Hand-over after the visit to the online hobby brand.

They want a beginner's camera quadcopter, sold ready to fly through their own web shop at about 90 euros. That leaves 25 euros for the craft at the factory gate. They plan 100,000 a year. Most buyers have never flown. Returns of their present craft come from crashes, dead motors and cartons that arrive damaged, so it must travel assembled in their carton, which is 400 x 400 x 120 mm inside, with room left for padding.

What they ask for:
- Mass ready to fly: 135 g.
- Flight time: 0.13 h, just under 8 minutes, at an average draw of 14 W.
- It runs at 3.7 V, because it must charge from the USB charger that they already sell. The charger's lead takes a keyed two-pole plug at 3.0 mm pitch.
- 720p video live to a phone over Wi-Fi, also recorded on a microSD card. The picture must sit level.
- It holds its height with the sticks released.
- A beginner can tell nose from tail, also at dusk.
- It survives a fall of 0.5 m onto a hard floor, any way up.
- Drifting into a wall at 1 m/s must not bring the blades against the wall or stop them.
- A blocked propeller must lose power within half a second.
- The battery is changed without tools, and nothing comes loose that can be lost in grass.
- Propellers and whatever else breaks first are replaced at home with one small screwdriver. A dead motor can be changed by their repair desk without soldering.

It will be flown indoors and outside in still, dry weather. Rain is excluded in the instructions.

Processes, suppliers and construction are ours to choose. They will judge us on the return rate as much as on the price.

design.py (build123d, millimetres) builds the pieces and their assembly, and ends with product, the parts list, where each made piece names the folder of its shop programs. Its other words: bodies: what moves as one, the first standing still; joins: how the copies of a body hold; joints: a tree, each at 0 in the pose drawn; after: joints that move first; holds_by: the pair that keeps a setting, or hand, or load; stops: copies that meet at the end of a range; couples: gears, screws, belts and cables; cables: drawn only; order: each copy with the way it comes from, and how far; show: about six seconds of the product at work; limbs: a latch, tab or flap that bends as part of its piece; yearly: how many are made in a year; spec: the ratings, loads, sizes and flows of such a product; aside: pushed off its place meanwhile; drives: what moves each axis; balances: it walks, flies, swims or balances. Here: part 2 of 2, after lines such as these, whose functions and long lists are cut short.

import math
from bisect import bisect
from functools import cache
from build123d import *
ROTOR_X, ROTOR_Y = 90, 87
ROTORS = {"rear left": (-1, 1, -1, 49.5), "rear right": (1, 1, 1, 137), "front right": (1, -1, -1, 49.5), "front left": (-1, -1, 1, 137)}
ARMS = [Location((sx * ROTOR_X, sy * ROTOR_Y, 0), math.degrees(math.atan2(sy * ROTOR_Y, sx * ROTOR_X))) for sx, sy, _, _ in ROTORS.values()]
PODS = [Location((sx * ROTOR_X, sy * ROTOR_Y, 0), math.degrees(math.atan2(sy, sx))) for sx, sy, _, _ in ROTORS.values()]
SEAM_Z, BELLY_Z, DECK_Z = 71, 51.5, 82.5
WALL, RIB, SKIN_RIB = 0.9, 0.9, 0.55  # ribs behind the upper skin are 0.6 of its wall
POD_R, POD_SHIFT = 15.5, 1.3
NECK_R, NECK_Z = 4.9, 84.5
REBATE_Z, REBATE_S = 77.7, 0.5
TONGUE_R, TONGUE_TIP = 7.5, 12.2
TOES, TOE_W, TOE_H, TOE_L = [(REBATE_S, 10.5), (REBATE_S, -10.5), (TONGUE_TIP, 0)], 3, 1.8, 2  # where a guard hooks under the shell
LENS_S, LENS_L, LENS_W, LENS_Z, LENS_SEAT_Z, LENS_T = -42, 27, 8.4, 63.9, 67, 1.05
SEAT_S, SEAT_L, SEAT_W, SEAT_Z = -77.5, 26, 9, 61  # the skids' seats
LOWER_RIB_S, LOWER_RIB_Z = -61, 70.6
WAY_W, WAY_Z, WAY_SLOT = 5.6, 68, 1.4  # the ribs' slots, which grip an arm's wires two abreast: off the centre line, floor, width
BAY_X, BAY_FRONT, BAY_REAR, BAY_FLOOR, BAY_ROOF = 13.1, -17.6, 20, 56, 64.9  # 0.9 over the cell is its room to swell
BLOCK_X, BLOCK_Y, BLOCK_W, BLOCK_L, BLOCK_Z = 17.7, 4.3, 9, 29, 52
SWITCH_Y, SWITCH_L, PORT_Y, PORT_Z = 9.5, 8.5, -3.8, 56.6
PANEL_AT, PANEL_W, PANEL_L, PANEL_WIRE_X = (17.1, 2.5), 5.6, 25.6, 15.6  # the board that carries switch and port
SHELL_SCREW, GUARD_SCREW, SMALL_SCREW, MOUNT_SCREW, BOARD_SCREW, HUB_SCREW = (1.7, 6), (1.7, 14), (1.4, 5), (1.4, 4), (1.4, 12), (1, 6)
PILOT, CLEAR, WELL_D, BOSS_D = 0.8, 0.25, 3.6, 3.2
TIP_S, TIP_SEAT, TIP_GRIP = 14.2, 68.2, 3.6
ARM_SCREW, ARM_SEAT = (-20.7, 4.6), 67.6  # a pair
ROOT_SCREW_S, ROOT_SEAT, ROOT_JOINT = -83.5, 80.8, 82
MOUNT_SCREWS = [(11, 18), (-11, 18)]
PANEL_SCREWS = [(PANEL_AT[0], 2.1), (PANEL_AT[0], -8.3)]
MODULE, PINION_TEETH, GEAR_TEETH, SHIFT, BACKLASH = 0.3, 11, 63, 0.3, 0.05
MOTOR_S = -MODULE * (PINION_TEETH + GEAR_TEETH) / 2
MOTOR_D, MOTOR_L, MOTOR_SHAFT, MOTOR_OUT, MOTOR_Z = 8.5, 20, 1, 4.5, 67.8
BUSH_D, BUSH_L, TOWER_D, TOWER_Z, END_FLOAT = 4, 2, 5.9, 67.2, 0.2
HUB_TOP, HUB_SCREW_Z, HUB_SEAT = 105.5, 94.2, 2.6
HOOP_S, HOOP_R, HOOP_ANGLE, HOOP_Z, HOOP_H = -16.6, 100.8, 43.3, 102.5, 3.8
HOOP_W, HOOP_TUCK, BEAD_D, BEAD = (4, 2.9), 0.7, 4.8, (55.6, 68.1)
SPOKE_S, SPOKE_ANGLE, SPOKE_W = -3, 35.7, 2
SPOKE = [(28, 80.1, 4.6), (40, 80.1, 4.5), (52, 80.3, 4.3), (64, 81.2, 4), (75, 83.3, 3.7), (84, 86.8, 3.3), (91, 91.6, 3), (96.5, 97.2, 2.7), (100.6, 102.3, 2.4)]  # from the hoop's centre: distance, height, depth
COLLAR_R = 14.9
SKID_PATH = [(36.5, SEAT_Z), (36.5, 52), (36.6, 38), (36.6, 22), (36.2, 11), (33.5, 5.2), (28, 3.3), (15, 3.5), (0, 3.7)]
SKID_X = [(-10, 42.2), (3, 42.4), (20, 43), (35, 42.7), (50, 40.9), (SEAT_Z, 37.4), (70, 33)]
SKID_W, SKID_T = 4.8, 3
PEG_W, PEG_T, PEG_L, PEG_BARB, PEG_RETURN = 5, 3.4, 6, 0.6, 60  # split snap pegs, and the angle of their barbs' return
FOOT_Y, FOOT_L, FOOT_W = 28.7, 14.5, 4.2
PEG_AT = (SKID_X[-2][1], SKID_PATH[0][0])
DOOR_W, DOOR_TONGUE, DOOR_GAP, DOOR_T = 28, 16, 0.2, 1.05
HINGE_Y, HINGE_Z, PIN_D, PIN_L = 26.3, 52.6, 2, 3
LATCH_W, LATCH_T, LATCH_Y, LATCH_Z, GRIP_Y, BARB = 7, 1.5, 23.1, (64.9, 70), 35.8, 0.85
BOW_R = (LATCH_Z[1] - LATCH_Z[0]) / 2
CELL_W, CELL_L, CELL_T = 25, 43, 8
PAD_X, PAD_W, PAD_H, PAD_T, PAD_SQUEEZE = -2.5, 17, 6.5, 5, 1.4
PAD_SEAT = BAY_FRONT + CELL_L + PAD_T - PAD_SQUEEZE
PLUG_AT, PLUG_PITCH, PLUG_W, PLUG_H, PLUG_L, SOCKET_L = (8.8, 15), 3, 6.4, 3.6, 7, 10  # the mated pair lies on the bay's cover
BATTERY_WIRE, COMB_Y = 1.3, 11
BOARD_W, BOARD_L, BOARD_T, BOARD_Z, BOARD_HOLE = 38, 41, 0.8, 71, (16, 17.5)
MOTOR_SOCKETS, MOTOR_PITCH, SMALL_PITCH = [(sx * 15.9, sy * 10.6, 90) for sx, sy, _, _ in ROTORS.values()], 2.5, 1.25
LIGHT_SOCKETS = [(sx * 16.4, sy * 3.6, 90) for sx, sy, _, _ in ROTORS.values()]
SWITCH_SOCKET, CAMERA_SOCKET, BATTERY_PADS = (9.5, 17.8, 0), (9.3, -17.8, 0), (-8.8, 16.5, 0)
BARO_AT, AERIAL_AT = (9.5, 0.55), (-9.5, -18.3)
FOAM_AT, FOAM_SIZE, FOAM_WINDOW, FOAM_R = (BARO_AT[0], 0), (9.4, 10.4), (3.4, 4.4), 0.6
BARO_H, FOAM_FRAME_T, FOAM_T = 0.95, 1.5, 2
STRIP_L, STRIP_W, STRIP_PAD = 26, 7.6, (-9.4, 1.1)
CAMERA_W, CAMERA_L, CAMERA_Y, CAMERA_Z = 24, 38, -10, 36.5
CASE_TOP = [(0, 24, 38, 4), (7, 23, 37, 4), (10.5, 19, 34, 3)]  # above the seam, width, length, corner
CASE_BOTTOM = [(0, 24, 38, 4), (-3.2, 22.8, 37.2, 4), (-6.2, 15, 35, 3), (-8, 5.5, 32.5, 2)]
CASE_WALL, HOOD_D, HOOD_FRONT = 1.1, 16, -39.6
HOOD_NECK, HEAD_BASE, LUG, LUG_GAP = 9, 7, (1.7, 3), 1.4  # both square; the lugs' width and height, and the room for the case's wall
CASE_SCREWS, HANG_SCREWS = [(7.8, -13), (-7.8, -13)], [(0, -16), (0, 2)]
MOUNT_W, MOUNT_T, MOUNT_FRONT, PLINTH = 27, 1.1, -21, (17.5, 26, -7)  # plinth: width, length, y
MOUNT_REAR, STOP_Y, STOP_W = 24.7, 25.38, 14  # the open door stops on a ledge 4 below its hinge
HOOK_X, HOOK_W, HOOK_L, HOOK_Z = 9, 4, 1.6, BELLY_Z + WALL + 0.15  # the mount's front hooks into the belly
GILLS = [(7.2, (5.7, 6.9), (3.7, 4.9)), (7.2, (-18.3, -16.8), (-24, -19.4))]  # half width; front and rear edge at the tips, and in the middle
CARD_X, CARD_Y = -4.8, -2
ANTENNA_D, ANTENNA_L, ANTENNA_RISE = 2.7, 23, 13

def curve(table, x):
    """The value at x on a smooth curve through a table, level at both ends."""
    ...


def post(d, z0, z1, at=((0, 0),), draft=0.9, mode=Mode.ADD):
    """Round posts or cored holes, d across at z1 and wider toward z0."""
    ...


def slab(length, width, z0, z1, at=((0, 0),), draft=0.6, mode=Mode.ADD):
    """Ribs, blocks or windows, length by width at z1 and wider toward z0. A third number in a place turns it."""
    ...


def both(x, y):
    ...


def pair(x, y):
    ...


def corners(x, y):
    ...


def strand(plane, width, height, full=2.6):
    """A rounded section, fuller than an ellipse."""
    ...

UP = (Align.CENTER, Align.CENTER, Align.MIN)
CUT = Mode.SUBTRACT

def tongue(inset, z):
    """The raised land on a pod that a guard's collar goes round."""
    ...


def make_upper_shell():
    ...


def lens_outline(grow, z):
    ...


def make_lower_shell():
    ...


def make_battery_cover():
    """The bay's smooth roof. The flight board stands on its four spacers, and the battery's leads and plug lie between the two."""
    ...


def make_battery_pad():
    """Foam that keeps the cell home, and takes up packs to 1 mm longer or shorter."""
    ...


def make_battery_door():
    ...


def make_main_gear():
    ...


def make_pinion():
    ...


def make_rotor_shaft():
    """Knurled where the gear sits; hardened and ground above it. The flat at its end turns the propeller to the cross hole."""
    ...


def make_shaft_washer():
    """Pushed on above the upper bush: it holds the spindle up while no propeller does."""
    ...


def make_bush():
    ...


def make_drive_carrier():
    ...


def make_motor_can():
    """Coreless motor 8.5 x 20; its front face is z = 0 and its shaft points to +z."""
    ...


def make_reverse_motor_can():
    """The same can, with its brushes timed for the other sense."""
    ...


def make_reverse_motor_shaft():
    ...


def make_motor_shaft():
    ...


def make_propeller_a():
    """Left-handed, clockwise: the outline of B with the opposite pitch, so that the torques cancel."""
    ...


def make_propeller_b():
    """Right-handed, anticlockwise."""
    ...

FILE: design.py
# ---------------------------------------------------------------- guard and skid
def spoke(angle):
    """An upswept spoke; its heights go by the distance from the hoop's centre."""
    way, back, sections = Vector(1, 0, 0).rotate(Axis.Z, angle), HOOP_S - SPOKE_S, []
    reach = lambda d: back * way.X + math.sqrt(d * d - (back * way.Y) ** 2)
    path = Edge.make_spline([way * reach(d) + Vector(SPOKE_S, 0, z) for d, z, _ in SPOKE])
    for k in range(13):
        p, heading = path @ (k / 12), path % (k / 12)
        depth = curve([(d, h) for d, _, h in SPOKE], math.hypot(p.X - HOOP_S, p.Y))
        sections.append(strand(Plane(p, x_dir=(-way.Y, way.X, 0), z_dir=heading), SPOKE_W, depth).outer_wire())
    return Solid.make_loft(sections)


def hoop():
    sections = []
    for k in range(-6, 7):
        out = Vector(1, 0, 0).rotate(Axis.Z, HOOP_ANGLE * k / 6)
        width = HOOP_W[0] + (HOOP_W[1] - HOOP_W[0]) * (k / 6) ** 2
        sections.append(strand(Plane(out * (HOOP_R - HOOP_TUCK * (k / 6) ** 2) + Vector(HOOP_S, 0, HOOP_Z), x_dir=out, z_dir=(out.Y, -out.X, 0)), width, HOOP_H, 1.9).outer_wire())
    return Solid.make_loft(sections)


def collar_pockets():
    """The collar's wings are cored from below."""
    with BuildPart() as pockets:
        with BuildSketch(Plane.XY.offset(REBATE_Z - 1)):
            with Locations((POD_SHIFT, 0)):
                Circle(COLLAR_R - 1.1)
            with Locations((TONGUE_TIP - TONGUE_R, 0)):
                Circle(TONGUE_R + 1.2, mode=CUT)
            with Locations((REBATE_S + 1.3 - 20, 0)):
                Rectangle(40, 40, mode=CUT)
            Rectangle(40, 11, mode=CUT)
        extrude(amount=DECK_Z - REBATE_Z - 0.3, taper=1.5)
    return pockets.part


@cache
def make_guard():
    with BuildPart() as guard:
        post(2 * COLLAR_R, REBATE_Z, DECK_Z, [(POD_SHIFT, 0)], draft=0)
        fillet(guard.edges().group_by(Axis.Z)[-1], 1.8)
        for angle in (-SPOKE_ANGLE, 0, SPOKE_ANGLE):
            add(spoke(angle))
        slab(40, 40, REBATE_Z - 1, DECK_Z + 1, [(REBATE_S + 0.2 - 20, 0)], draft=0, mode=CUT)
        extrude(tongue(-0.15, REBATE_Z - 1), 7, mode=CUT)
        add(collar_pockets(), mode=CUT)
        for s, w in TOES:  # they slide under the shell, and take a push on the hoop off the screw
            with BuildSketch(Plane.XZ.offset(-w)):
                with Locations((s, REBATE_Z)):
                    Polygon((0.7, 0), (0.7, TOE_H), (0.8 - TOE_L, TOE_H), (-TOE_L, TOE_H - 0.5), (-TOE_L, 0), align=None)
            extrude(amount=TOE_W / 2, both=True)
        post(PILOT * GUARD_SCREW[0], REBATE_Z - 1, DECK_Z + 1, [(TIP_S, 0)], draft=0, mode=CUT)
        with Locations((TIP_S, 0, DECK_Z)):
            Cone(0.6, 2.2, 1.2, mode=CUT)
        add(hoop())
        with Locations(*[(x, y, HOOP_Z) for x, y in both(*BEAD)]):
            add(bead())
    return guard.part


def bead():
    with BuildPart() as end:
        Cylinder(BEAD_D / 2, HOOP_H + 0.3)
        fillet(end.edges().filter_by(GeomType.CIRCLE), 1.3)
    return end.part


@cache
def make_skid():
    """The skid on the +x side; the other is the same, turned."""
    path, sections = Edge.make_spline([(0, y, z) for y, z in SKID_PATH], [(0, 0, -1), (0, -1, 0)]), []
    for k in range(17):
        p = path @ (k / 16)
        flare, root = max(p.Z - 28, 0) ** 2 / 440, max(p.Z - 40, 0) ** 2 / 170
        sections.append(strand(Plane((curve(SKID_X, p.Z), p.Y, p.Z), x_dir=(1, 0, 0), z_dir=path % (k / 16)), SKID_W + flare + root, SKID_T + flare / 2, 3).outer_wire())
    with BuildPart() as skid:
        add(Solid.make_loft(sections))
        with BuildSketch(Plane.YZ.offset(SKID_X[1][1])):
            with Locations((FOOT_Y, 1.9)):
                Trapezoid(FOOT_L, 3.8, 80)
        extrude(amount=FOOT_W / 2, both=True, taper=1)
        with BuildSketch(Plane.YZ.offset(PEG_AT[0])):
            with Locations((PEG_AT[1], SEAT_Z)):
                half, slope = PEG_T / 2, 1 / math.tan(math.radians(PEG_RETURN))
                catch = PEG_L - 0.1 * slope
                leg = [(half, -0.5), (half, catch), (half + PEG_BARB, catch + PEG_BARB * slope), (half + PEG_BARB, catch + 0.7), (half - 0.35, catch + 2.3), (0.8, catch + 2.3), (0.55, 0.6)]
                Polygon(*leg, *[(-y, z) for y, z in leg[::-1]], align=None)
        extrude(amount=PEG_W / 2, both=True)
        mirror(about=Plane.XZ)
    return skid.part


# ---------------------------------------------------------------- lights
def make_light_lens():
    with BuildPart() as lens:
        extrude(lens_outline(0, LENS_SEAT_Z), LENS_Z - LENS_SEAT_Z, taper=1)
        fillet(lens.edges().group_by(Axis.Z)[0], 1.8)
        extrude(lens_outline(0.8, LENS_SEAT_Z), LENS_T)  # flange
    with BuildPart() as room:
        extrude(lens_outline(-LENS_T, LENS_SEAT_Z + 2), LENS_Z + LENS_T - LENS_SEAT_Z - 2, taper=1)
        fillet(room.edges().group_by(Axis.Z)[0], 0.8)
    with BuildPart() as part:
        add(lens.part)
        add(room.part, mode=CUT)
    return part.part


def make_light_board():
    with BuildPart() as board:
        with BuildSketch():
            RectangleRounded(STRIP_L, STRIP_W, 2)
        extrude(amount=BOARD_T)
        post(0.8, -1, 2, both(*STRIP_PAD), draft=0, mode=CUT)
    return board.part


# ---------------------------------------------------------------- flight board, plugs, switch and battery
def pin_places(x, y, turn, poles, pitch):
    offsets = [(k - (poles - 1) / 2) * pitch for k in range(poles)]
    return [(x + d * math.cos(math.radians(turn)), y + d * math.sin(math.radians(turn))) for d in offsets]


def make_flight_board():
    with BuildPart() as board:
        with BuildSketch():
            RectangleRounded(BOARD_W, BOARD_L, 3)
            with Locations(*corners(*BOARD_HOLE)):
                Circle(0.85, mode=CUT)
            for places, poles, pitch, hole in ((MOTOR_SOCKETS, 2, MOTOR_PITCH, 0.95), (LIGHT_SOCKETS + [SWITCH_SOCKET], 2, SMALL_PITCH, 0.5), ([CAMERA_SOCKET], 3, SMALL_PITCH, 0.5), ([BATTERY_PADS], 2, PLUG_PITCH, 1.1)):
                with Locations(*[p for place in places for p in pin_places(*place, poles, pitch)]):
                    Circle(hole / 2, mode=CUT)
        extrude(amount=BOARD_T)
    return board.part


SWITCH_PINS, PORT_PINS = pin_places(BLOCK_X, SWITCH_Y, 90, 3, 2.5), pin_places(BLOCK_X, PORT_Y, 90, 3, SMALL_PITCH)
SWITCH_PADS, PORT_PADS = ([(PANEL_WIRE_X, y) for _, y in pins] for pins in (SWITCH_PINS[:2], PORT_PINS))  # front and common pin: closed with the lever forward


def on_panel(places):
    """Places in the body, seen from the switch board, which lies face down."""
    return [(PANEL_AT[0] - x, y - PANEL_AT[1]) for x, y in places]


def make_switch_board():
    with BuildPart() as board:
        with BuildSketch():
            RectangleRounded(PANEL_W, PANEL_L, 2)
            for places, hole in ((PANEL_SCREWS, 1.7), (SWITCH_PINS, 0.9), (PORT_PINS + SWITCH_PADS + PORT_PADS, 0.5)):
                with Locations(*on_panel(places)):
                    Circle(hole / 2, mode=CUT)
        extrude(amount=BOARD_T)
    return board.part


def socket(poles, pitch, length, width, height, pin):
    """An upright keyed header on z = 0."""
    with BuildPart() as header:
        slab(length, width, 0, height, draft=0)
        slab(length - 1, width - 1, 1, height + 1, draft=0, mode=CUT)
        slab(1.2, 1, 1.5, height + 1, [(0, width / 2 - 0.3)], draft=0, mode=CUT)
        post(pin, -BOARD_T - 1, 0.5, pin_places(0, 0, 0, poles, pitch), draft=0)
    return header.part


def plug(length, width, height):
    """The crimp housing that fills such a header, with its key and its grip."""
    with BuildPart() as housing:
        slab(length - 0.98, width - 0.98, 1, height + 0.1, draft=0)
        slab(1, 1, 1.7, height + 0.1, [(0, width / 2 - 0.5)], draft=0)
        slab(length - 0.2, width - 0.4, height + 0.1, height + 1.2, draft=0)
    return housing.part


MOTOR_HEADER, SMALL_HEADER, CAMERA_HEADER = (7.5, 3.8, 6), (4.25, 3.2, 4.2), (5.5, 3.2, 4.2)  # JST EH, 2.5 pitch; Molex PicoBlade, 1.25 pitch


def make_motor_socket():
    return socket(2, MOTOR_PITCH, *MOTOR_HEADER, 0.7)


def make_motor_plug():
    return plug(*MOTOR_HEADER)


def make_small_socket():
    return socket(2, SMALL_PITCH, *SMALL_HEADER, 0.35)


def make_small_plug():
    return plug(*SMALL_HEADER)


def make_camera_socket():
    return socket(3, SMALL_PITCH, *CAMERA_HEADER, 0.35)


def make_camera_plug():
    return plug(*CAMERA_HEADER)


def make_battery_socket():
    """Keyed socket on the flight board's flying lead; its mouth is y = 0."""
    with BuildPart() as housing:
        slab(PLUG_W, SOCKET_L, 0, PLUG_H, [(0, -SOCKET_L / 2)], draft=0)
        slab(PLUG_W - 1.2, 8, 0.6, PLUG_H - 0.6, draft=0, mode=CUT)
        slab(1.2, 8, 2.5, PLUG_H + 1, draft=0, mode=CUT)
    return housing.part


def make_battery_plug():
    with BuildPart() as housing:
        slab(PLUG_W - 1.18, 7.4, 0.6, PLUG_H - 0.6, draft=0)
        slab(1, 7, 2.5, PLUG_H - 0.2, draft=0)  # key
        slab(PLUG_W, PLUG_L, 0, PLUG_H, [(0, PLUG_L / 2)], draft=0)
    return housing.part


def make_barometer():
    with BuildPart() as sensor:  # LGA, 2.5 x 2, with its pressure port
        Box(2.5, 2, BARO_H, align=UP)
        post(0.35, BARO_H + 1, BARO_H - 0.3, [(0.6, 0.4)], draft=0, mode=CUT)
    return sensor.part


def make_barometer_frame():
    """Open-cell foam, stuck to the board round the sensor and higher than it, so that no glue comes near its port."""
    with BuildPart() as frame:
        with BuildSketch():
            RectangleRounded(*FOAM_SIZE, FOAM_R)
            RectangleRounded(*FOAM_WINDOW, FOAM_R, mode=CUT)
        extrude(amount=FOAM_FRAME_T)
    return frame.part


def make_barometer_foam():
    """The frame's lid, against draught and light."""
    with BuildPart() as foam:
        with BuildSketch():
            RectangleRounded(*FOAM_SIZE, FOAM_R)
        extrude(amount=FOAM_T)
    return foam.part


def make_battery():
    with BuildPart() as cell:
        Box(CELL_W, CELL_L, CELL_T, align=UP)
        fillet(cell.edges().filter_by(Axis.Y), 1.8)
        chamfer(cell.faces().filter_by(Axis.Y).edges(), 0.5)
    return cell.part


def make_switch_body():
    """Slide switch 8.5 x 3.7; its lever points to +z."""
    with BuildPart() as body:
        slab(SWITCH_L - 0.4, 3.3, 0, 3.5, draft=0)
        slab(SWITCH_L, 3.7, 0.8, 3.5, draft=0)
        slab(4.2, 1.7, 2.5, 4, draft=0, mode=CUT)
        slab(0.6, 0.4, -3.2, 0.5, [(-2.5, 0), (0, 0), (2.5, 0)], draft=0)
    return body.part


def make_switch_lever():
    with BuildPart() as lever:
        slab(2, 1.5, 2.55, 6.5, [(-1, 0)], draft=0)
    return lever.part


# ---------------------------------------------------------------- camera
MOUNT_Z, PLINTH_Z = BELLY_Z - MOUNT_T, CAMERA_Z + CASE_TOP[-1][0]
LEAD_Z = CAMERA_Z + BOARD_T + 0.25
CASE_FRONT, CASE_REAR = CAMERA_Y - CAMERA_L / 2, CAMERA_Y + CAMERA_L / 2


def make_camera_mount():
    """A plate under the belly, on two hooks and two screws, that carries the camera."""
    rear = MOUNT_REAR
    with BuildPart() as mount:
        with BuildSketch(Plane.XY.offset(MOUNT_Z)):
            with Locations((0, (rear + MOUNT_FRONT) / 2)):
                RectangleRounded(MOUNT_W, rear - MOUNT_FRONT, 1.5)
            with Locations(*pair(MOUNT_W / 2, rear)):  # room to slide past the door's cradles
                RectangleRounded(MOUNT_W - DOOR_TONGUE + 0.4, 2 * HOOK_L + 0.6, 0.6, mode=CUT)
            with Locations(*MOUNT_SCREWS):
                Circle((MOUNT_SCREW[0] + CLEAR) / 2, mode=CUT)
        extrude(amount=MOUNT_T)
        for x in (HOOK_X, -HOOK_X):
            with BuildSketch(Plane.YZ.offset(x)):
                with Locations((MOUNT_FRONT, HOOK_Z)):
                    Polygon((0, -1.5), (MOUNT_T, -1.5), (MOUNT_T, 1.2), (-HOOK_L, 1.2), (-HOOK_L, 0.2), (0.4 - HOOK_L, 0), (0, 0), align=None)
            extrude(amount=HOOK_W / 2, both=True)
        width, length, y = PLINTH
        slab(width, length, MOUNT_Z, PLINTH_Z, [(0, y)], draft=2)
        slab(width - 2 * CASE_WALL, length - 2 * CASE_WALL, BELLY_Z + 1, PLINTH_Z + CASE_WALL, [(0, y)], draft=2, mode=CUT)
        start, bar = y + length / 2 - 0.5, rear - CASE_WALL / 2  # ribs and a cross bar take the door's push
        slab(CASE_WALL, bar - start, MOUNT_Z, MOUNT_Z - 2, [(x, (start + bar) / 2) for x in (-7, -2.4, 2.4, 7)], draft=2)
        slab(DOOR_TONGUE - 0.4, CASE_WALL, MOUNT_Z, MOUNT_Z - 2, [(0, bar)], draft=0)
        slab(STOP_W, STOP_Y - bar, MOUNT_Z - 2, MOUNT_Z - 0.9, [(0, (STOP_Y + bar) / 2)], draft=0)
        post(3.2, PLINTH_Z + 0.5, BELLY_Z - 0.2, HANG_SCREWS)
        post(PILOT * SMALL_SCREW[0], PLINTH_Z - 1, BELLY_Z + 1, HANG_SCREWS, draft=0, mode=CUT)
    return mount.part


def case_form(rows, inset):
    side, sections = math.copysign(1, rows[1][0]), []
    leans = [0, *(math.atan2((a[1] - b[1]) / 2, abs(b[0] - a[0])) for a, b in zip(rows, rows[1:])), math.pi / 2]
    for (z, width, length, corner), before, after in zip(rows, leans, leans[1:]):
        mitre, way = inset / math.cos((after - before) / 2), (after + before) / 2
        with BuildSketch(Plane.XY.offset(CAMERA_Z + z - side * (mitre * math.sin(way) if z else inset / 2))) as section:
            with Locations((0, CAMERA_Y)):
                RectangleRounded(width - 2 * mitre * math.cos(way), length - 2 * inset, corner - inset / 2)
        sections.append(section.sketch.face().outer_wire())
    return Solid.make_loft(sections, ruled=True)


def case_seats():
    """The hood's square neck and the antenna's foot, which lie in the seam of the case."""
    with BuildPart() as seats:
        with BuildSketch(Plane((0, CASE_FRONT - 2, CAMERA_Z), x_dir=(1, 0, 0), z_dir=(0, 1, 0))):
            RectangleRounded(HOOD_NECK + 0.06, HOOD_NECK + 0.06, 1.5)
        extrude(amount=5)
        with Locations(Location((0, 0, CAMERA_Z), (-90, 0, 0))):
            post(ANTENNA_D, CASE_REAR - 3, CASE_REAR + 2, draft=0)
    return seats.part


def case_notches():
    with BuildPart() as notches:
        slab(3, 11.6, CAMERA_Z - 1, CAMERA_Z + 2.5, [(-CAMERA_W / 2, CARD_Y)])  # card slot
        slab(3, 3.2, CAMERA_Z - 1, LEAD_Z + 0.25, [(CAMERA_W / 2, PORT_Y)])  # the lead's exit
    return notches.part


def case_vents():
    with BuildPart() as vents:
        slab(1.3, 4, PLINTH_Z + 1, PLINTH_Z - 4.5, [(x, CASE_REAR - 0.8) for x in (-6, -3.4, 3.4, 6)])
    return vents.part


def make_camera_top():
    with BuildPart() as room:
        add(case_form(CASE_TOP, CASE_WALL))
        post(3.2, PLINTH_Z, CAMERA_Z + BOARD_T, CASE_SCREWS, mode=CUT)
        slab(2.4, 3.2, PLINTH_Z, LEAD_Z + 0.25, [(CAMERA_W / 2 - 1.2, PORT_Y)], mode=CUT)  # clamps the lead onto the board
    with BuildPart() as case:
        add(case_form(CASE_TOP, 0))
        add(room.part, mode=CUT)
        add(case_seats(), mode=CUT)
        post(PILOT * SMALL_SCREW[0], CAMERA_Z, CAMERA_Z + 7, CASE_SCREWS, draft=0, mode=CUT)
        post(SMALL_SCREW[0] + CLEAR, PLINTH_Z - 2, PLINTH_Z + 1, HANG_SCREWS, draft=0, mode=CUT)
        add(case_notches(), mode=CUT)
        add(case_vents(), mode=CUT)
    return case.part


def case_wells():
    with BuildPart() as wells:
        post(3.4, CAMERA_Z - 9, CAMERA_Z - 1, CASE_SCREWS)
        post(SMALL_SCREW[0] + CLEAR, CAMERA_Z - 2, CAMERA_Z + 1, CASE_SCREWS, draft=0)
    return wells.part


def case_gills():
    """The two chevrons in the case's underside, which let air over the video module."""
    with BuildPart() as gills:
        for half, tips, middle in GILLS:
            with BuildSketch(Plane.XY.offset(CAMERA_Z - 9)):
                Polygon((-half, tips[0]), (-2, middle[0]), (2, middle[0]), (half, tips[0]), (half, tips[1]), (2, middle[1]), (-2, middle[1]), (-half, tips[1]), align=None)
            extrude(amount=5, dir=(0, 0, 1), taper=1)
    return gills.part


def make_camera_bottom():
    with BuildPart() as room:
        add(case_form(CASE_BOTTOM, CASE_WALL))
        post(5.2, CAMERA_Z - 9, CAMERA_Z + 1, CASE_SCREWS, mode=CUT)
        slab(2.5, 2, CAMERA_Z - 9, CAMERA_Z + 1, [(x * 1.35, y) for x, y in CASE_SCREWS], mode=CUT)
    with BuildPart() as case:
        add(case_form(CASE_BOTTOM, 0))
        add(room.part, mode=CUT)
        add(case_seats(), mode=CUT)
        add(case_wells(), mode=CUT)
        add(case_gills(), mode=CUT)
    return case.part


def head_base(side, z):
    """The camera head's square base, with the cut corner that says which way is up."""
    with BuildSketch(Plane.XY.offset(z)) as base:
        Rectangle(side, side)
        chamfer(base.vertices().group_by(Axis.Y)[-1].sort_by(Axis.X)[-1], 1.5)
    return base.sketch


def lug_windows():
    """The hood's lugs are cored through its floor."""
    with BuildPart() as windows:
        slab(LUG[0] + 0.1, LUG[1] + 0.2, 2, -LUG_GAP, pair((HOOD_NECK + LUG[0] + 0.1) / 2, 0), draft=0)
    return windows.part


def make_lens_hood():
    """Along z, from the front of the case outward. Its square neck lies in the case's seam and keeps the horizon level; two lugs hook behind the wall."""
    length = CASE_FRONT - HOOD_FRONT
    with BuildPart() as hood:
        with BuildSketch(Plane.XZ):
            Polygon((0, 0), (HOOD_D / 2 - 0.7, 0), (HOOD_D / 2 - 0.2, 0.5), (HOOD_D / 2, length - 2.5), (HOOD_D / 2, length - 0.5), (HOOD_D / 2 - 0.5, length),
                    (HOOD_D / 2 - 0.9, length), (HOOD_D / 2 - 1.2, 1), (0, 1), align=None)
        revolve(axis=Axis.Z)
        with BuildSketch():
            RectangleRounded(HOOD_NECK, HOOD_NECK, 1.5)
        extrude(amount=-LUG_GAP - 1)
        slab(HOOD_NECK + 2 * LUG[0], LUG[1], -LUG_GAP - 1, -LUG_GAP, draft=0)
        add(lug_windows(), mode=CUT)
        extrude(head_base(HEAD_BASE, -LUG_GAP - 2), 5, mode=CUT)
    return hood.part


def make_camera_lens():
    """Lens barrel on its sensor's keyed base, in the hood's coordinates."""
    with BuildPart() as lens:
        extrude(head_base(HEAD_BASE - 0.06, 1), -LUG_GAP - 2)
        chamfer(lens.edges().group_by(Axis.Z)[0], 0.3)
        post(12, 1, 9, draft=0)
        with Locations((0, 0, 9)):
            Cone(2, 8, 2.4, mode=CUT)
        with Locations((0, 0, 4.6)):
            Sphere(3.7)
    return lens.part


def make_camera_board():
    """Wi-Fi video module, with its shield can and its card holder."""
    with BuildPart() as module:
        with BuildSketch():
            with Locations((0, CAMERA_Y + 0.5)):
                RectangleRounded(21, 29, 2)
            with Locations(*CASE_SCREWS):
                Circle(0.85, mode=CUT)
        extrude(amount=BOARD_T)
        slab(14, 13, BOARD_T, BOARD_T + 1.7, [(CARD_X + 1.5, CARD_Y)], draft=0)
        slab(15, 10.98, BOARD_T + 0.3, BOARD_T + 1.3, [(CARD_X, CARD_Y)], draft=0, mode=CUT)  # the holder grips the card
        slab(9, 9, BOARD_T, BOARD_T + 1.1, [(0, -16)], draft=0)
        slab(12, 12, -1.6, 0, [(0, -3)], draft=0)
    return module.part


def make_memory_card():
    with BuildPart() as card:  # microSD, 15 x 11 x 1
        Box(15, 11, 1, align=UP)
        fillet(card.edges().filter_by(Axis.Z), 0.6)
    return card.part


def make_antenna():
    """Along y from the rear of the case."""
    with BuildPart() as whip:
        with Locations(Location((0, 0, 0), (-90, 0, 0))):
            post(ANTENNA_D, -2.5, 1, draft=0)
            post(4, -2.5, -1.3, draft=0)
        with Locations((0, 2.4, 0)):
            Sphere(2.2)
        with Locations(Location((0, 2.4, 0), (ANTENNA_RISE - 90, 0, 0))):
            post(ANTENNA_D, 0, ANTENNA_L, draft=0)
    return whip.part


def screw(d, length):
    """Pan-head thread-forming screw with a cross recess; the head bears on z = 0."""
    with BuildPart() as part:
        with BuildSketch(Plane.XZ):
            Polygon((0, -length), (0.1 * d, -length), (d / 2, 0.8 * d - length), (d / 2, 0), (0.95 * d, 0), (0.95 * d, 0.48 * d), (0.66 * d, 0.83 * d), (0, 0.83 * d), align=None)
        revolve(axis=Axis.Z)
        slab(d, 0.22 * d, 0.35 * d, d, [(0, 0, 0), (0, 0, 90)], draft=0, mode=CUT)
    return part.part


# ---------------------------------------------------------------- places
def upward(x, y, z):
    """A screw that is driven from below."""
    return Location((x, y, z), (180, 0, 0))


def on_board(x, y, turn):
    return Location((x, y, BOARD_Z + BOARD_T), turn)


HUBS = [Location((sx * ROTOR_X, sy * ROTOR_Y, 0), angle) for sx, sy, _, angle in ROTORS.values()]
MOTORS = [arm * Location((MOTOR_S, 0, MOTOR_Z), (180, 0, 0)) for arm in ARMS]
STRIPS = [arm * Location((LENS_S, 0, LENS_SEAT_Z + LENS_T + BOARD_T), (180, 0, 0)) for arm in ARMS]
HOOD_AT = Location((0, CASE_FRONT, CAMERA_Z), (90, 0, 0))
SWITCH_AT = Location((BLOCK_X, SWITCH_Y, PORT_Z), (180, 0, 90))
PORT_AT = Location((BLOCK_X, PORT_Y, PORT_Z), (180, 0, 90))
CELL_AT = Location((0, BAY_FRONT + CELL_L / 2, BAY_FLOOR))

if __name__ == "__main__":
    carrier, gear, pinion, shaft, bush = make_drive_carrier(), make_main_gear(), make_pinion(), make_rotor_shaft(), make_bush()
    can, motor_shaft, lens, strip = make_motor_can(), make_motor_shaft(), make_light_lens(), make_light_board()
    motor_socket, motor_plug, small_socket, small_plug = make_motor_socket(), make_motor_plug(), make_small_socket(), make_small_plug()
    camera_socket, camera_plug = make_camera_socket(), make_camera_plug()
    reverse_can, reverse_shaft, washer = make_reverse_motor_can(), make_reverse_motor_shaft(), make_shaft_washer()
    shell_screw, guard_screw, small_screw, mount_screw, board_screw, hub_screw = (screw(*size) for size in (SHELL_SCREW, GUARD_SCREW, SMALL_SCREW, MOUNT_SCREW, BOARD_SCREW, HUB_SCREW))
    assembly = Compound(children=[
        Location() * make_lower_shell(),  # Lower shell-1
        Location() * make_upper_shell(),  # Upper shell-1
        Location() * make_battery_door(),  # Battery door-1
        Location((PAD_X, PAD_SEAT, BAY_FLOOR + CELL_T / 2), (90, 0, 0)) * make_battery_pad(),  # Battery pad-1
        Location() * make_battery_cover(),  # Battery cover-1
        *[arm * carrier for arm in ARMS],  # Drive carrier
        *[arm * Pos(0, 0, z) * bush for z in (TOWER_Z, NECK_Z - BUSH_L) for arm in ARMS],  # Bush
        *[place * can for place in MOTORS[::2]],  # Motor can
        *[place * motor_shaft for place in MOTORS[::2]],  # Motor shaft
        *[place * reverse_can for place in MOTORS[1::2]],  # Reverse motor can
        *[place * reverse_shaft for place in MOTORS[1::2]],  # Reverse motor shaft
        *[arm * Pos(MOTOR_S, 0, 0) * pinion for arm in ARMS],  # Pinion
        *[arm * gear for arm in ARMS],  # Main gear
        *[hub * shaft for hub in HUBS],  # Rotor shaft
        *[hub * Pos(0, 0, NECK_Z + END_FLOAT) * washer for hub in HUBS],  # Shaft washer
        HUBS[0] * make_propeller_a(),  # Black propeller A-1
        HUBS[1] * make_propeller_b(),  # Black propeller B-1
        HUBS[2] * make_propeller_a(),  # Green propeller A-1
        HUBS[3] * make_propeller_b(),  # Green propeller B-1
        *[hub * Location((0, HUB_SEAT, HUB_SCREW_Z), (-90, 0, 0)) * hub_screw for hub in HUBS],  # Hub screw
        *[pod * make_guard() for pod in PODS],  # Guard
        *[pod * upward(TIP_S, 0, TIP_SEAT) * guard_screw for pod in PODS],  # Guard screw
        *[arm * upward(*place) * shell_screw for place in (*((s, w, ARM_SEAT) for s, w in both(*ARM_SCREW)), (ROOT_SCREW_S, 0, ROOT_SEAT)) for arm in ARMS],  # Shell screw
        *[Rot(0, 0, turn) * make_skid() for turn in (0, 180)],  # Skid
        *[arm * lens for arm in ARMS[:2]],  # Amber lens
        *[arm * lens for arm in ARMS[2:]],  # Green lens
        *[place * strip for place in STRIPS],  # Light board
        Pos(0, 0, BOARD_Z) * make_flight_board(),  # Flight board-1
        *[on_board(x, y, 0) * board_screw for x, y in corners(*BOARD_HOLE)],  # Board screw
        on_board(*BARO_AT, 0) * make_barometer(),  # Barometer-1
        on_board(*FOAM_AT, 0) * make_barometer_frame(),  # Barometer frame-1

        on_board(*FOAM_AT, 0) * Pos(0, 0, FOAM_FRAME_T) * make_barometer_foam(),  # Barometer foam-1
        *[on_board(*place) * motor_socket for place in MOTOR_SOCKETS],  # Motor socket
        *[on_board(*place) * motor_plug for place in MOTOR_SOCKETS],  # Motor plug
        *[on_board(*place) * small_socket for place in [*LIGHT_SOCKETS, SWITCH_SOCKET]],  # Small socket
        *[on_board(*place) * small_plug for place in [*LIGHT_SOCKETS, SWITCH_SOCKET]],  # Small plug
        *[place * camera_socket for place in (on_board(*CAMERA_SOCKET), PORT_AT)],  # Camera socket
        *[place * camera_plug for place in (on_board(*CAMERA_SOCKET), PORT_AT)],  # Camera plug
        Pos(*PLUG_AT, BAY_ROOF + WALL) * make_battery_socket(),  # Battery socket-1
        Pos(*PLUG_AT, BAY_ROOF + WALL) * make_battery_plug(),  # Battery plug-1
        CELL_AT * make_battery(),  # Battery-1
        Location((*PANEL_AT, PORT_Z + BOARD_T), (0, 180, 0)) * make_switch_board(),  # Switch board-1
        *[Pos(x, y, PORT_Z + BOARD_T) * mount_screw for x, y in PANEL_SCREWS],  # Switch screw
        SWITCH_AT * make_switch_body(),  # Switch body-1
        SWITCH_AT * make_switch_lever(),  # Switch lever-1
        Location() * make_camera_mount(),  # Camera mount-1
        *[upward(x, y, MOUNT_Z) * mount_screw for x, y in MOUNT_SCREWS],  # Mount screw
        Location() * make_camera_top(),  # Camera top-1
        Location() * make_camera_bottom(),  # Camera bottom-1
        *[upward(x, y, z) * small_screw for places, z in ((HANG_SCREWS, PLINTH_Z - CASE_WALL), (CASE_SCREWS, CAMERA_Z - 1)) for x, y in places],  # Camera screw
        Pos(0, 0, CAMERA_Z) * make_camera_board(),  # Camera board-1
        Pos(CARD_X, CARD_Y, CAMERA_Z + BOARD_T + 0.3) * make_memory_card(),  # Memory card-1
        HOOD_AT * make_lens_hood(),  # Lens hood-1
        HOOD_AT * make_camera_lens(),  # Camera lens-1
        Pos(0, CASE_REAR, CAMERA_Z) * make_antenna(),  # Antenna-1
    ])


# ---------------------------------------------------------------- wiring
def lead(d, colour, first, points, last):
    """A wire on the frame through points, leaving along first and arriving along last."""
    points = [Vector(p) for p in points]
    ways = [Vector(first), *((b - a).normalized() + (c - b).normalized() for a, b, c in zip(points, points[1:], points[2:])), Vector(last)]
    return {"d": d, "finish": f"{colour} plastic", "through": [["frame", [round(v, 2) for v in p], [round(v, 3) for v in w.normalized()]] for p, w in zip(points, ways)]}


def arch(a, b, way):
    """Five points on the half circle from a to b that bulges along way."""
    a, b = Vector(a), Vector(b)
    return [(a + b) / 2 + (a - b) / 2 * math.cos(t) + Vector(way) * (a - b).length / 2 * math.sin(t) for t in (k * math.pi / 4 for k in range(5))]


def arm_leads(n):
    """The motor pair and the light pair of one arm. They lie under the rim, pressed into the carrier's prong and fork and the slots of two ribs."""
    (sx, sy, sense, _), frame, wires = list(ROTORS.values())[n], Plane(ARMS[n]), []
    at, flank, top, brushes = lambda *p: frame.from_local_coords(p), -sx * sy, BOARD_Z + BOARD_T, MOTOR_Z + MOTOR_L - 0.4
    slots = lambda w, z: [at(s + d, flank * WAY_W + w, z) for s in (LOWER_RIB_S, ROOT_SCREW_S) for d in (2, -2)]
    for pole, colour in enumerate(("red", "blue") if sense < 0 else ("white", "black")):
        k, (x, y) = 0.35 - 0.7 * pole, pin_places(*MOTOR_SOCKETS[n], 2, MOTOR_PITCH)[pole]
        end, s, w, fork = top + MOTOR_HEADER[2] + 1.2, MOTOR_S + 3.6 + k, 3.3 - k, ARM_SCREW[0] - 0.6
        wires.append(lead(0.7, colour, RISE, [
            *arch(at(MOTOR_S - 0.2 + 2 * k, 0.3 - 2 * k, brushes), at(s, w, brushes), RISE), at(s, w, 85.5), at(s, w + 0.3, 82), at(s, w + 1.6, 78.2), at(MOTOR_S + 2.4, 5.7 + k, 73.4),
            at(MOTOR_S, 5.95 + k, 72), at(MOTOR_S - 3.4, 4.9 + k, 71.4), at(fork + 4.2, 1.5 + k, 70.9), at(fork + 2.4, 0.3 + k, 70.6),
            at(fork + 0.6, k, 70.4), at(fork - 2, k, 70.2), at(-42, flank * 2.8 + k, 69.5), *slots(k, WAY_Z + 0.95), at(-93, flank * 5 + k, 74),
            (x + sx * 4.5, y + sy * 2.5, end + 3.2), (x + sx * 1.2, y + sy * 0.6, end + 2.6), (x, y, end)], FALL))
    for pole, (colour, pad) in enumerate(zip(("yellow", "green"), both(*STRIP_PAD))):  # plus and minus, to the pads of a strip that lies face down
        k, (x, y) = 2 * pole - 1, pin_places(*LIGHT_SOCKETS[n], 2, SMALL_PITCH)[pole]
        end, s = top + SMALL_HEADER[2] + 1.2, LENS_S + STRIP_PAD[0]
        wires.append(lead(0.5, colour, RISE, [
            (STRIPS[n] * Pos(*pad)).position, at(s - 1.8, flank * 1.2 + k * 0.9, 70.6), at(s - 5, flank * 4 + k * 0.4, 69),
            *slots(k * 0.3, WAY_Z + 0.3), at(-94, flank * 8 + k * 0.4, 71), (x + sx * 6, y + sy * 3.5, end + 2), (x + sx * 1.5, y + sy * 0.8, end + 2.6), (x, y, end)], FALL))
    return wires


def battery_leads():
    """The pack's own leads, and the board's flying lead, whose loop unrolls until the socket stands 15 mm outside the doorway."""
    wires, cell_rear, floor, lying = [], BAY_FRONT + CELL_L, BAY_ROOF + WALL + BATTERY_WIRE / 2, BAY_ROOF + WALL + PLUG_H / 2
    for colour, (pad, y), (x, _) in zip(("red", "black"), pin_places(*BATTERY_PADS, 2, PLUG_PITCH), pin_places(*PLUG_AT, 180, 2, PLUG_PITCH)):
        low, bend = BAY_FLOOR + 1.3, BOARD_Z - floor
        wires.append(lead(BATTERY_WIRE, colour, (0, 1, 0), [*arch((x, cell_rear, low), (x, cell_rear, lying), (0, 1, 0))[:-1], (x, PLUG_AT[1] + PLUG_L, lying)], (0, -1, 0)))
        wires.append(lead(BATTERY_WIRE, colour, FALL, [
            (pad, y, BOARD_Z), (pad, y - 0.3 * bend, floor + 0.3 * bend), (pad, y - bend, floor + 0.05), (pad, COMB_Y - 3, floor + 0.05),
            *arch((pad, -4, floor + 0.2), (x, -4, lying), (0, -1, 0)), (x, PLUG_AT[1] - SOCKET_L, lying)], (0, 1, 0)))
    return wires


def belly_leads():
    """Switch, camera and aerial."""
    top, back, wires = BOARD_Z + BOARD_T, PORT_Z + BOARD_T, []
    end = top + SMALL_HEADER[2] + 1.2
    for k, ((pad, pin), (x, y)) in enumerate(zip(SWITCH_PADS, pin_places(*SWITCH_SOCKET, 2, SMALL_PITCH))):
        wires.append(lead(0.5, "red", RISE, [(pad, pin, back), (17, pin, 62), (20.5, pin, 69), (21, pin + 1, 77), (x + 7, y - 2.5 + k, 84), (x + 2, y - 0.5, end + 4), (x, y, end)], FALL))
    for k, (colour, (pad, pin), (x, y)) in enumerate(zip(("red", "black", "yellow"), PORT_PADS, pin_places(*CAMERA_SOCKET, 3, SMALL_PITCH))):
        notch = PORT_Y + 0.9 * (k - 1)
        wires.append(lead(0.6, colour, RISE, [(pad, pin, back), (17, pin, 62), (20.5, pin, 69), (21, pin - 2, 79), (x + 6, y + 7, 85), (x + 1.5, y + 1.8, end + 5), (x, y, end)], FALL))
        wires.append(lead(0.6, "black", (1, 0, 0), [(6, notch, LEAD_Z), (10.5, notch, LEAD_Z), (11.9, notch, LEAD_Z), (13.6, notch, LEAD_Z + 0.8), (14.3, notch, LEAD_Z + 2.6),
                                                    (15, notch, 44), (BLOCK_X - 0.4, pin, 48.5), (BLOCK_X, pin, BLOCK_Z - 0.8)], RISE))
    for x in (-0.75, -0.25, 0.25, 0.75):
        wires.append(lead(0.3, "brown", (0, 1, 0), [(x, CASE_FRONT + 2.4, CAMERA_Z + 1.6), (x, CASE_FRONT + 6.5, CAMERA_Z + BOARD_T + 0.1)], (0, 1, 0)))
    wires.append(lead(0.8, "grey", (0.9, -0.4, 0), [(1, CASE_REAR - 2.5, CAMERA_Z + 1.3), (5, 5, CAMERA_Z + BOARD_T + 0.4), (7, 1, CAMERA_Z + BOARD_T + 0.4)], (0, -1, 0)))
    wires.append(lead(0.6, "black", RISE, [(*AERIAL_AT, top), (AERIAL_AT[0] + 1, AERIAL_AT[1], top + 9), (AERIAL_AT[0] + 9, AERIAL_AT[1], top + 15), (AERIAL_AT[0] + 20, AERIAL_AT[1], top + 16)], (1, 0, 0)))
    return wires


RISE, FALL = (0, 0, 1), (0, 0, -1)
BLACK, GREEN = "#2b2b2d plastic", "#8fe04e plastic"
RATIO = GEAR_TEETH / PINION_TEETH
FOUR = range(1, 5)
PROPELLERS = ["Black propeller A-1", "Black propeller B-1", "Green propeller A-1", "Green propeller B-1"]
LENSES = ["Amber lens-1", "Amber lens-2", "Green lens-1", "Green lens-2"]
# Senses as seen from the shaft's end; red or white is plus. The clockwise motors drive the A propellers
MOTOR, REVERSE_MOTOR = (f"coreless motor 8.5 x 20, {kind}, knurled shaft 1 x 4.5, 3.7 V, 46000 rpm" for kind in ("clockwise, red and blue leads", "anticlockwise, white and black leads"))
MOTOR_PARTS = [[f"{name} {part}-{n}" for part in ("can", "shaft")] for n in (1, 2) for name in ("Motor", "Reverse motor")]
SWITCH = "slide switch SPDT, 8.5 x 3.7, 2 mm travel, lever 3"


def moulded(folder, material, finish):
    return {"folder": folder, "material": material, "finish": finish}


def bought(name, material, finish, grams):
    return {"bought": name, "material": material, "finish": finish, "grams": grams}


def tapping(size):
    return {"bought": f"TAPPING {size[0]}x{size[1]}", "finish": "blackened steel"}


def copies(name, numbers=FOUR):
    return [f"{name}-{n}" for n in numbers]


def put(names, way=RISE, travel=30):
    return {"put": names, "from": list(way), "travel": travel}


def drive_steps(n):
    return [
        {"group": f"motor {n}", "steps": [{"put": MOTOR_PARTS[n - 1]}, put([f"Pinion-{n}"], FALL, 8)]},
        {"group": f"spindle {n}", "steps": [{"put": [f"Rotor shaft-{n}"]}, put([f"Main gear-{n}"], RISE, 40)]},
        {"group": f"drive {n}", "steps": [{"put": [f"Drive carrier-{n}"]}, put([f"Bush-{n}"], FALL, 6), put([f"Bush-{n + 4}"], RISE, 6), put([f"@motor {n}"]), put([f"@spindle {n}"], FALL, 40),
                                          put([f"Shaft washer-{n}"], RISE, 15)]},
        put([f"@drive {n}"])]


def spin(*turns):
    """Turns of the four rotors, each in its own sense."""
    return {f"{name} rotor": 360 * n for name, n in zip(ROTORS, turns)}


product = {
    "name": "Camera quadcopter",
    "yearly": 100000,
    "pieces": {
        "Lower shell": moulded("lower_shell", "ABS", BLACK),
        "Upper shell": moulded("upper_shell", "ABS", BLACK),
        "Battery door": moulded("battery_door", "ABS", BLACK),
        "Battery cover": moulded("battery_cover", "ABS", BLACK),
        "Drive carrier": moulded("drive_carrier", "PA6", BLACK),
        "Main gear": moulded("main_gear", "acetal (POM)", "white plastic"),
        "Pinion": moulded("pinion", "PA6", "white plastic"),
        "Rotor shaft": {"folder": "rotor_shaft", "material": "stainless steel 420", "finish": "stainless steel"},
        "Black propeller A": moulded("propeller_a", "PP", BLACK),
        "Black propeller B": moulded("propeller_b", "PP", BLACK),
        "Green propeller A": moulded("propeller_a", "PP", GREEN),
        "Green propeller B": moulded("propeller_b", "PP", GREEN),
        "Guard": moulded("guard", "PP", BLACK),
        "Skid": moulded("skid", "PA6", BLACK),
        "Amber lens": moulded("light_lens", "PC", "#ffa51e plastic"),
        "Green lens": moulded("light_lens", "PC", "#cdf5b4 plastic"),
        "Camera mount": moulded("camera_mount", "ABS", BLACK),
        "Camera top": moulded("camera_top", "ABS", BLACK),
        "Camera bottom": moulded("camera_bottom", "ABS", BLACK),
        "Lens hood": moulded("lens_hood", "ABS", BLACK),
        "Flight board": {"folder": "flight_board", "material": "FR4", "finish": "green plastic"},
        "Light board": {"folder": "light_board", "material": "FR4", "finish": "white plastic"},
        "Switch board": {"folder": "switch_board", "material": "FR4", "finish": "green plastic"},
        "Barometer frame": {"folder": "barometer_frame", "material": "foam", "finish": "black foam"},
        "Barometer foam": {"folder": "barometer_foam", "material": "foam", "finish": "black foam"},
        "Battery pad": {"folder": "battery_pad", "material": "foam", "finish": "black foam"},
        "Barometer": bought("pressure sensor BMP280", "steel lid on laminate", "stainless steel", 0.012),
        "Motor can": bought(MOTOR, "steel, nickel plated", "nickel", 4.8),
        "Motor shaft": bought(MOTOR, "stainless steel", "steel", 0.18),
        "Reverse motor can": bought(REVERSE_MOTOR, "steel, nickel plated", "nickel", 4.8),
        "Reverse motor shaft": bought(REVERSE_MOTOR, "stainless steel", "steel", 0.18),
        "Shaft washer": bought("push-on retaining washer 1.9 x 3.8 x 0.4", "PET", "black plastic", 0.005),
        "Bush": bought("sintered bronze bush 2 x 4 x 2, oil filled", "sintered bronze", "bronze", 0.12),
        "Battery": bought("lithium polymer pack 43 x 25 x 8 over all, 3.7 V, 500 mAh, 25 C: pouch cell 802540 with leads and a protection board that cuts off at 4.28 V, 2.8 V and 12 A", "cell in aluminium foil", "aluminium", 15.7),
        "Battery plug": bought("keyed battery plug, 2 poles, 9 A", "PA66", "white plastic", 0.3),
        "Battery socket": bought("keyed battery socket, 2 poles, 9 A, on a 60 mm flying lead", "PA66", "white plastic", 0.25),
        "Motor socket": bought("JST EH header B2B-EH-A, 2 poles, 3 A", "PA66", "white plastic", 0.14),
        "Motor plug": bought("JST EH plug EHR-2 with contacts, 3 A", "PA66", "white plastic", 0.12),
        "Small socket": bought("Molex PicoBlade header 53047-0210, 2 poles, 1 A", "PA66", "white plastic", 0.04),
        "Small plug": bought("Molex PicoBlade plug 51021-0200 with contacts, 1 A", "PA66", "white plastic", 0.03),
        "Camera socket": bought("Molex PicoBlade header 53047-0310, 3 poles, 1 A", "PA66", "white plastic", 0.05),
        "Camera plug": bought("Molex PicoBlade plug 51021-0300 with contacts, 1 A", "PA66", BLACK, 0.04),
        "Switch body": bought(SWITCH, "zinc steel", "zinc steel", 0.24),
        "Switch lever": bought(SWITCH, "pom", "black plastic", 0.04),
        "Camera board": bought("Wi-Fi video module 720p with push-push card holder, 3.7 V 0.9 W", "FR4", "green plastic", 2.2),
        "Camera lens": bought("camera head 1 MP with lens and flex lead", "glass and plastic", "black glass", 0.9),
        "Memory card": bought("microSD card 4 GB", "plastic", "black plastic", 0.25),
        "Antenna": bought("2.4 GHz whip antenna with coaxial lead", "copper in TPE", BLACK, 0.35),
        "Shell screw": tapping(SHELL_SCREW), "Guard screw": tapping(GUARD_SCREW), "Hub screw": tapping(HUB_SCREW),
        "Board screw": tapping(BOARD_SCREW), "Mount screw": tapping(MOUNT_SCREW), "Switch screw": tapping(MOUNT_SCREW), "Camera screw": tapping(SMALL_SCREW),
    },
    "bodies": {
        "frame": ["Lower shell-1"],
        **{f"{name} rotor": [f"Rotor shaft-{n}", f"Main gear-{n}", f"Shaft washer-{n}", f"Hub screw-{n}", PROPELLERS[n - 1]] for n, name in zip(FOUR, ROTORS)},
        **{f"{name} motor": [MOTOR_PARTS[n - 1][1], f"Pinion-{n}"] for n, name in zip(FOUR, ROTORS)},
        "door": ["Battery door-1", "Battery pad-1"],
        "switch": ["Switch lever-1"],
    },
    "joins": [
        *[join for n in FOUR for join in (
            [f"Bush-{n}", f"Drive carrier-{n}", "press"], [f"Bush-{n + 4}", f"Drive carrier-{n}", "press"], [MOTOR_PARTS[n - 1][0], f"Drive carrier-{n}", "press"],
            [f"Pinion-{n}", MOTOR_PARTS[n - 1][1], "press"], [f"Main gear-{n}", f"Rotor shaft-{n}", "press"], [f"Shaft washer-{n}", f"Rotor shaft-{n}", "press"],
            [LENSES[n - 1], "Lower shell-1", "glue"], [f"Light board-{n}", LENSES[n - 1], "glue"],
            [f"Motor socket-{n}", "Flight board-1", "solder"], [f"Motor plug-{n}", f"Motor socket-{n}", "press"])],
        *[join for n in range(1, 6) for join in ([f"Small socket-{n}", "Flight board-1", "solder"], [f"Small plug-{n}", f"Small socket-{n}", "press"])],
        # a skid pulls out over its barbs' ramps at about 30 N a peg
        *[join for n in (1, 2) for join in ([f"Camera plug-{n}", f"Camera socket-{n}", "press"], [f"Skid-{n}", "Lower shell-1", "snap"])],
        ["Camera socket-1", "Flight board-1", "solder"], ["Camera socket-2", "Switch board-1", "solder"], ["Switch body-1", "Switch board-1", "solder"],
        ["Battery plug-1", "Battery socket-1", "press"], ["Battery socket-1", "Battery cover-1", "rests"], ["Battery pad-1", "Battery door-1", "glue"],
        ["Barometer-1", "Flight board-1", "solder"], ["Barometer frame-1", "Flight board-1", "glue"], ["Barometer foam-1", "Barometer frame-1", "glue"],
        ["Camera lens-1", "Lens hood-1", "glue"], ["Antenna-1", "Camera top-1", "glue"], ["Memory card-1", "Camera board-1", "press"],
    ],
    "joints": [
        *[{"name": f"{name} rotor", "type": "hinge", "on": "frame", "moves": f"{name} rotor", "at": [sx * ROTOR_X, sy * ROTOR_Y, NECK_Z], "axis": [0, 0, sense]} for name, (sx, sy, sense, _) in ROTORS.items()],
        *[{"name": f"{name} motor", "type": "hinge", "on": "frame", "moves": f"{name} motor", "at": list(place.position), "axis": [0, 0, row[2]]} for (name, row), place in zip(ROTORS.items(), MOTORS)],
        {"name": "door", "type": "hinge", "on": "frame", "moves": "door", "at": [0, HINGE_Y, HINGE_Z], "axis": [-1, 0, 0], "range": [0, 90], "after": {"latch": 9}, "holds_by": ["Battery door-1", "Upper shell-1"]},
        {"name": "switch", "type": "slide", "on": "frame", "moves": "switch", "at": [BLOCK_X, SWITCH_Y, BLOCK_Z], "axis": list(Plane(SWITCH_AT).x_dir), "range": [0, 2], "holds_by": ["Switch lever-1", "Switch body-1"]},
    ],
    "limbs": [{"name": "latch", "of": "Battery door-1", "box": [[-LATCH_W / 2 - 0.3, LATCH_Y + BOW_R, LATCH_Z[1] - LATCH_T - 0.3], [LATCH_W / 2 + 0.3, GRIP_Y + 1, SEAM_Z + BARB + 0.4]],
               "at": [0, LATCH_Y + BOW_R, LATCH_Z[1] - LATCH_T / 2], "axis": [-1, 0, 0], "range": [0, 9.3]}],
    "stops": [{"joint": "door", "at": 90, "between": ["Battery door-1", "Camera mount-1"]}],
    "couples": [{"follows": f"{name} motor", "drive": f"{name} rotor", "ratio": -RATIO, "between": [f"Pinion-{n}", f"Main gear-{n}"]} for n, name in zip(FOUR, ROTORS)],
    # 0.75 mN m an ampere above 0.17 A, x 5.73 x 0.92. Hover: 0.36 N a rotor at 4300 rpm, 4 mN m, 1.2 A in the motor.
    # Full throttle: 0.66 N at 5800 rpm, 7.3 mN m, 2 A. The controller holds each motor to that by its shunt; a blocked one would take 6.8 A without.
    "drives": [{"joint": f"{name} rotor", "by": MOTOR_PARTS[n - 1], "rated": 0.005, "peak": 0.0073, "speed": 34800, "brake": False} for n, name in zip(FOUR, ROTORS)],
    "balances": True,
    # Rails
    #   VBAT  3.7 V from the cell by its protection board, 22 AWG leads, 9 A plug and flying lead (J11): 3.6 A in hover, 8.4 A at full throttle; motors and lights
    #   VSW   3.7 V, 0.3 A, from VBAT through the 0.5 A switch on the switch board (red pair, J9); regulator and camera
    #   +3V0  3.0 V, 40 mA, from the regulator; controller, inertial sensor, barometer and radio, all on the flight board
    # Loads
    #   four motors, 2 A each: low-side MOSFETs Q1 to Q4 with flyback diodes and 20 mohm shunts R15 to R18, 3 A sockets J1 to J4, 28 AWG; red and blue to A, white and black to B
    #   four light boards, 21 mA each: MOSFET Q5, sockets J5 to J8; yellow from VBAT to the plus pad, green from the minus pad to Q5
    #   camera, 0.25 A: socket J10, three wires (supply, return, trigger) to the belly port and on to the video module
    # Stop: the handset's stop button and a lost link turn Q1 to Q4 off; with the switch off their gates are pulled low
    # Blocked rotor: its shunt is read in every pulse, and the duty falls to 30 % to keep 2 A (2.2 W in the winding); after 0.2 s of that Q1 to Q4 go off
    "cables": [*(wire for n in range(4) for wire in arm_leads(n)), *battery_leads(), *belly_leads()],
    "order": [
        {"put": ["Lower shell-1"]},
        {"group": "switch board", "steps": [{"put": ["Switch board-1"]}, put(["Switch body-1", "Switch lever-1"], FALL, 8), put(["Camera socket-2"], FALL, 8)]},
        put(["@switch board"]), put(copies("Switch screw", (1, 2))),
        put(LENSES), put(copies("Light board")),
        *[step for n in FOUR for step in drive_steps(n)],
        {"group": "flight board", "steps": [{"put": ["Flight board-1"]}, put([*copies("Motor socket"), *copies("Small socket", range(1, 6)), "Camera socket-1", "Barometer-1"], RISE, 8),
                                            put(["Barometer frame-1"], RISE, 8), put(["Barometer foam-1"], RISE, 8)]},
        {"group": "door", "steps": [{"put": ["Battery door-1"]}, put(["Battery pad-1"], (0, -1, 0), 10)]},
        put(["@door"]), put(["Battery cover-1"]), put(["Battery socket-1"]),
        put(["@flight board"]), put(copies("Board screw")),
        put([*copies("Motor plug"), *copies("Small plug", range(1, 6)), "Camera plug-1"]),
        put(["Upper shell-1"], RISE, 40), put(copies("Shell screw", range(1, 13)), FALL),
        {**put(["Battery-1", "Battery plug-1"], (0, 1, 0), 62), "aside": dict.fromkeys(("Battery door-1", "Battery pad-1"), [0, 20, -18])},
        {"group": "lens", "steps": [{"put": ["Lens hood-1"]}, put(["Camera lens-1"], (0, -1, 0), 15)]},
        {"group": "camera", "steps": [{"put": ["Camera mount-1"]}, put(["Camera top-1"], FALL), put(copies("Camera screw", (1, 2)), FALL), put(["@lens"], FALL), put(["Camera board-1", "Antenna-1"], FALL),
                                      put(["Camera bottom-1"], FALL), put(copies("Camera screw", (3, 4)), FALL), put(["Memory card-1"], (-1, 0, 0), 18)]},
        {"put": ["@camera"], "path": [[0, HOOK_L + 0.2, 0], [0, 0, -30]]}, put(copies("Mount screw", (1, 2)), FALL), put(["Camera plug-2"], FALL, 8),
        put(copies("Skid", (1, 2)), FALL, 12),
        *[{"put": [f"Guard-{n}"], "path": [list(Plane(pod).x_dir * (TOE_L + 0.3)), [0, 0, 30]]} for n, pod in zip(FOUR, PODS)], put(copies("Guard screw"), FALL),
        put(PROPELLERS), *[put([f"Hub screw-{n}"], Plane(hub).y_dir, 8) for n, hub in zip(FOUR, HUBS)],
    ],
    "show": [
        {"move": {"switch": 2}, "seconds": 0.4}, {"light": True, "seconds": 0.4},
        {"move": spin(1, 1, 1, 1), "seconds": 1.2},  # arming
        {"move": spin(5, 5, 5, 5), "seconds": 1.6, "steady": True},  # climb
        {"move": spin(10, 10, 8, 8), "seconds": 1.4, "steady": True},  # forward: the rear pair faster
        {"move": spin(15, 13, 13, 11), "seconds": 1.4, "steady": True},  # yaw: one diagonal faster
    ],
    "spec": {"size": [360, 360, 110], "grams": 135, "volts": 3.7, "watts": 14, "run_hours": 0.13},
}
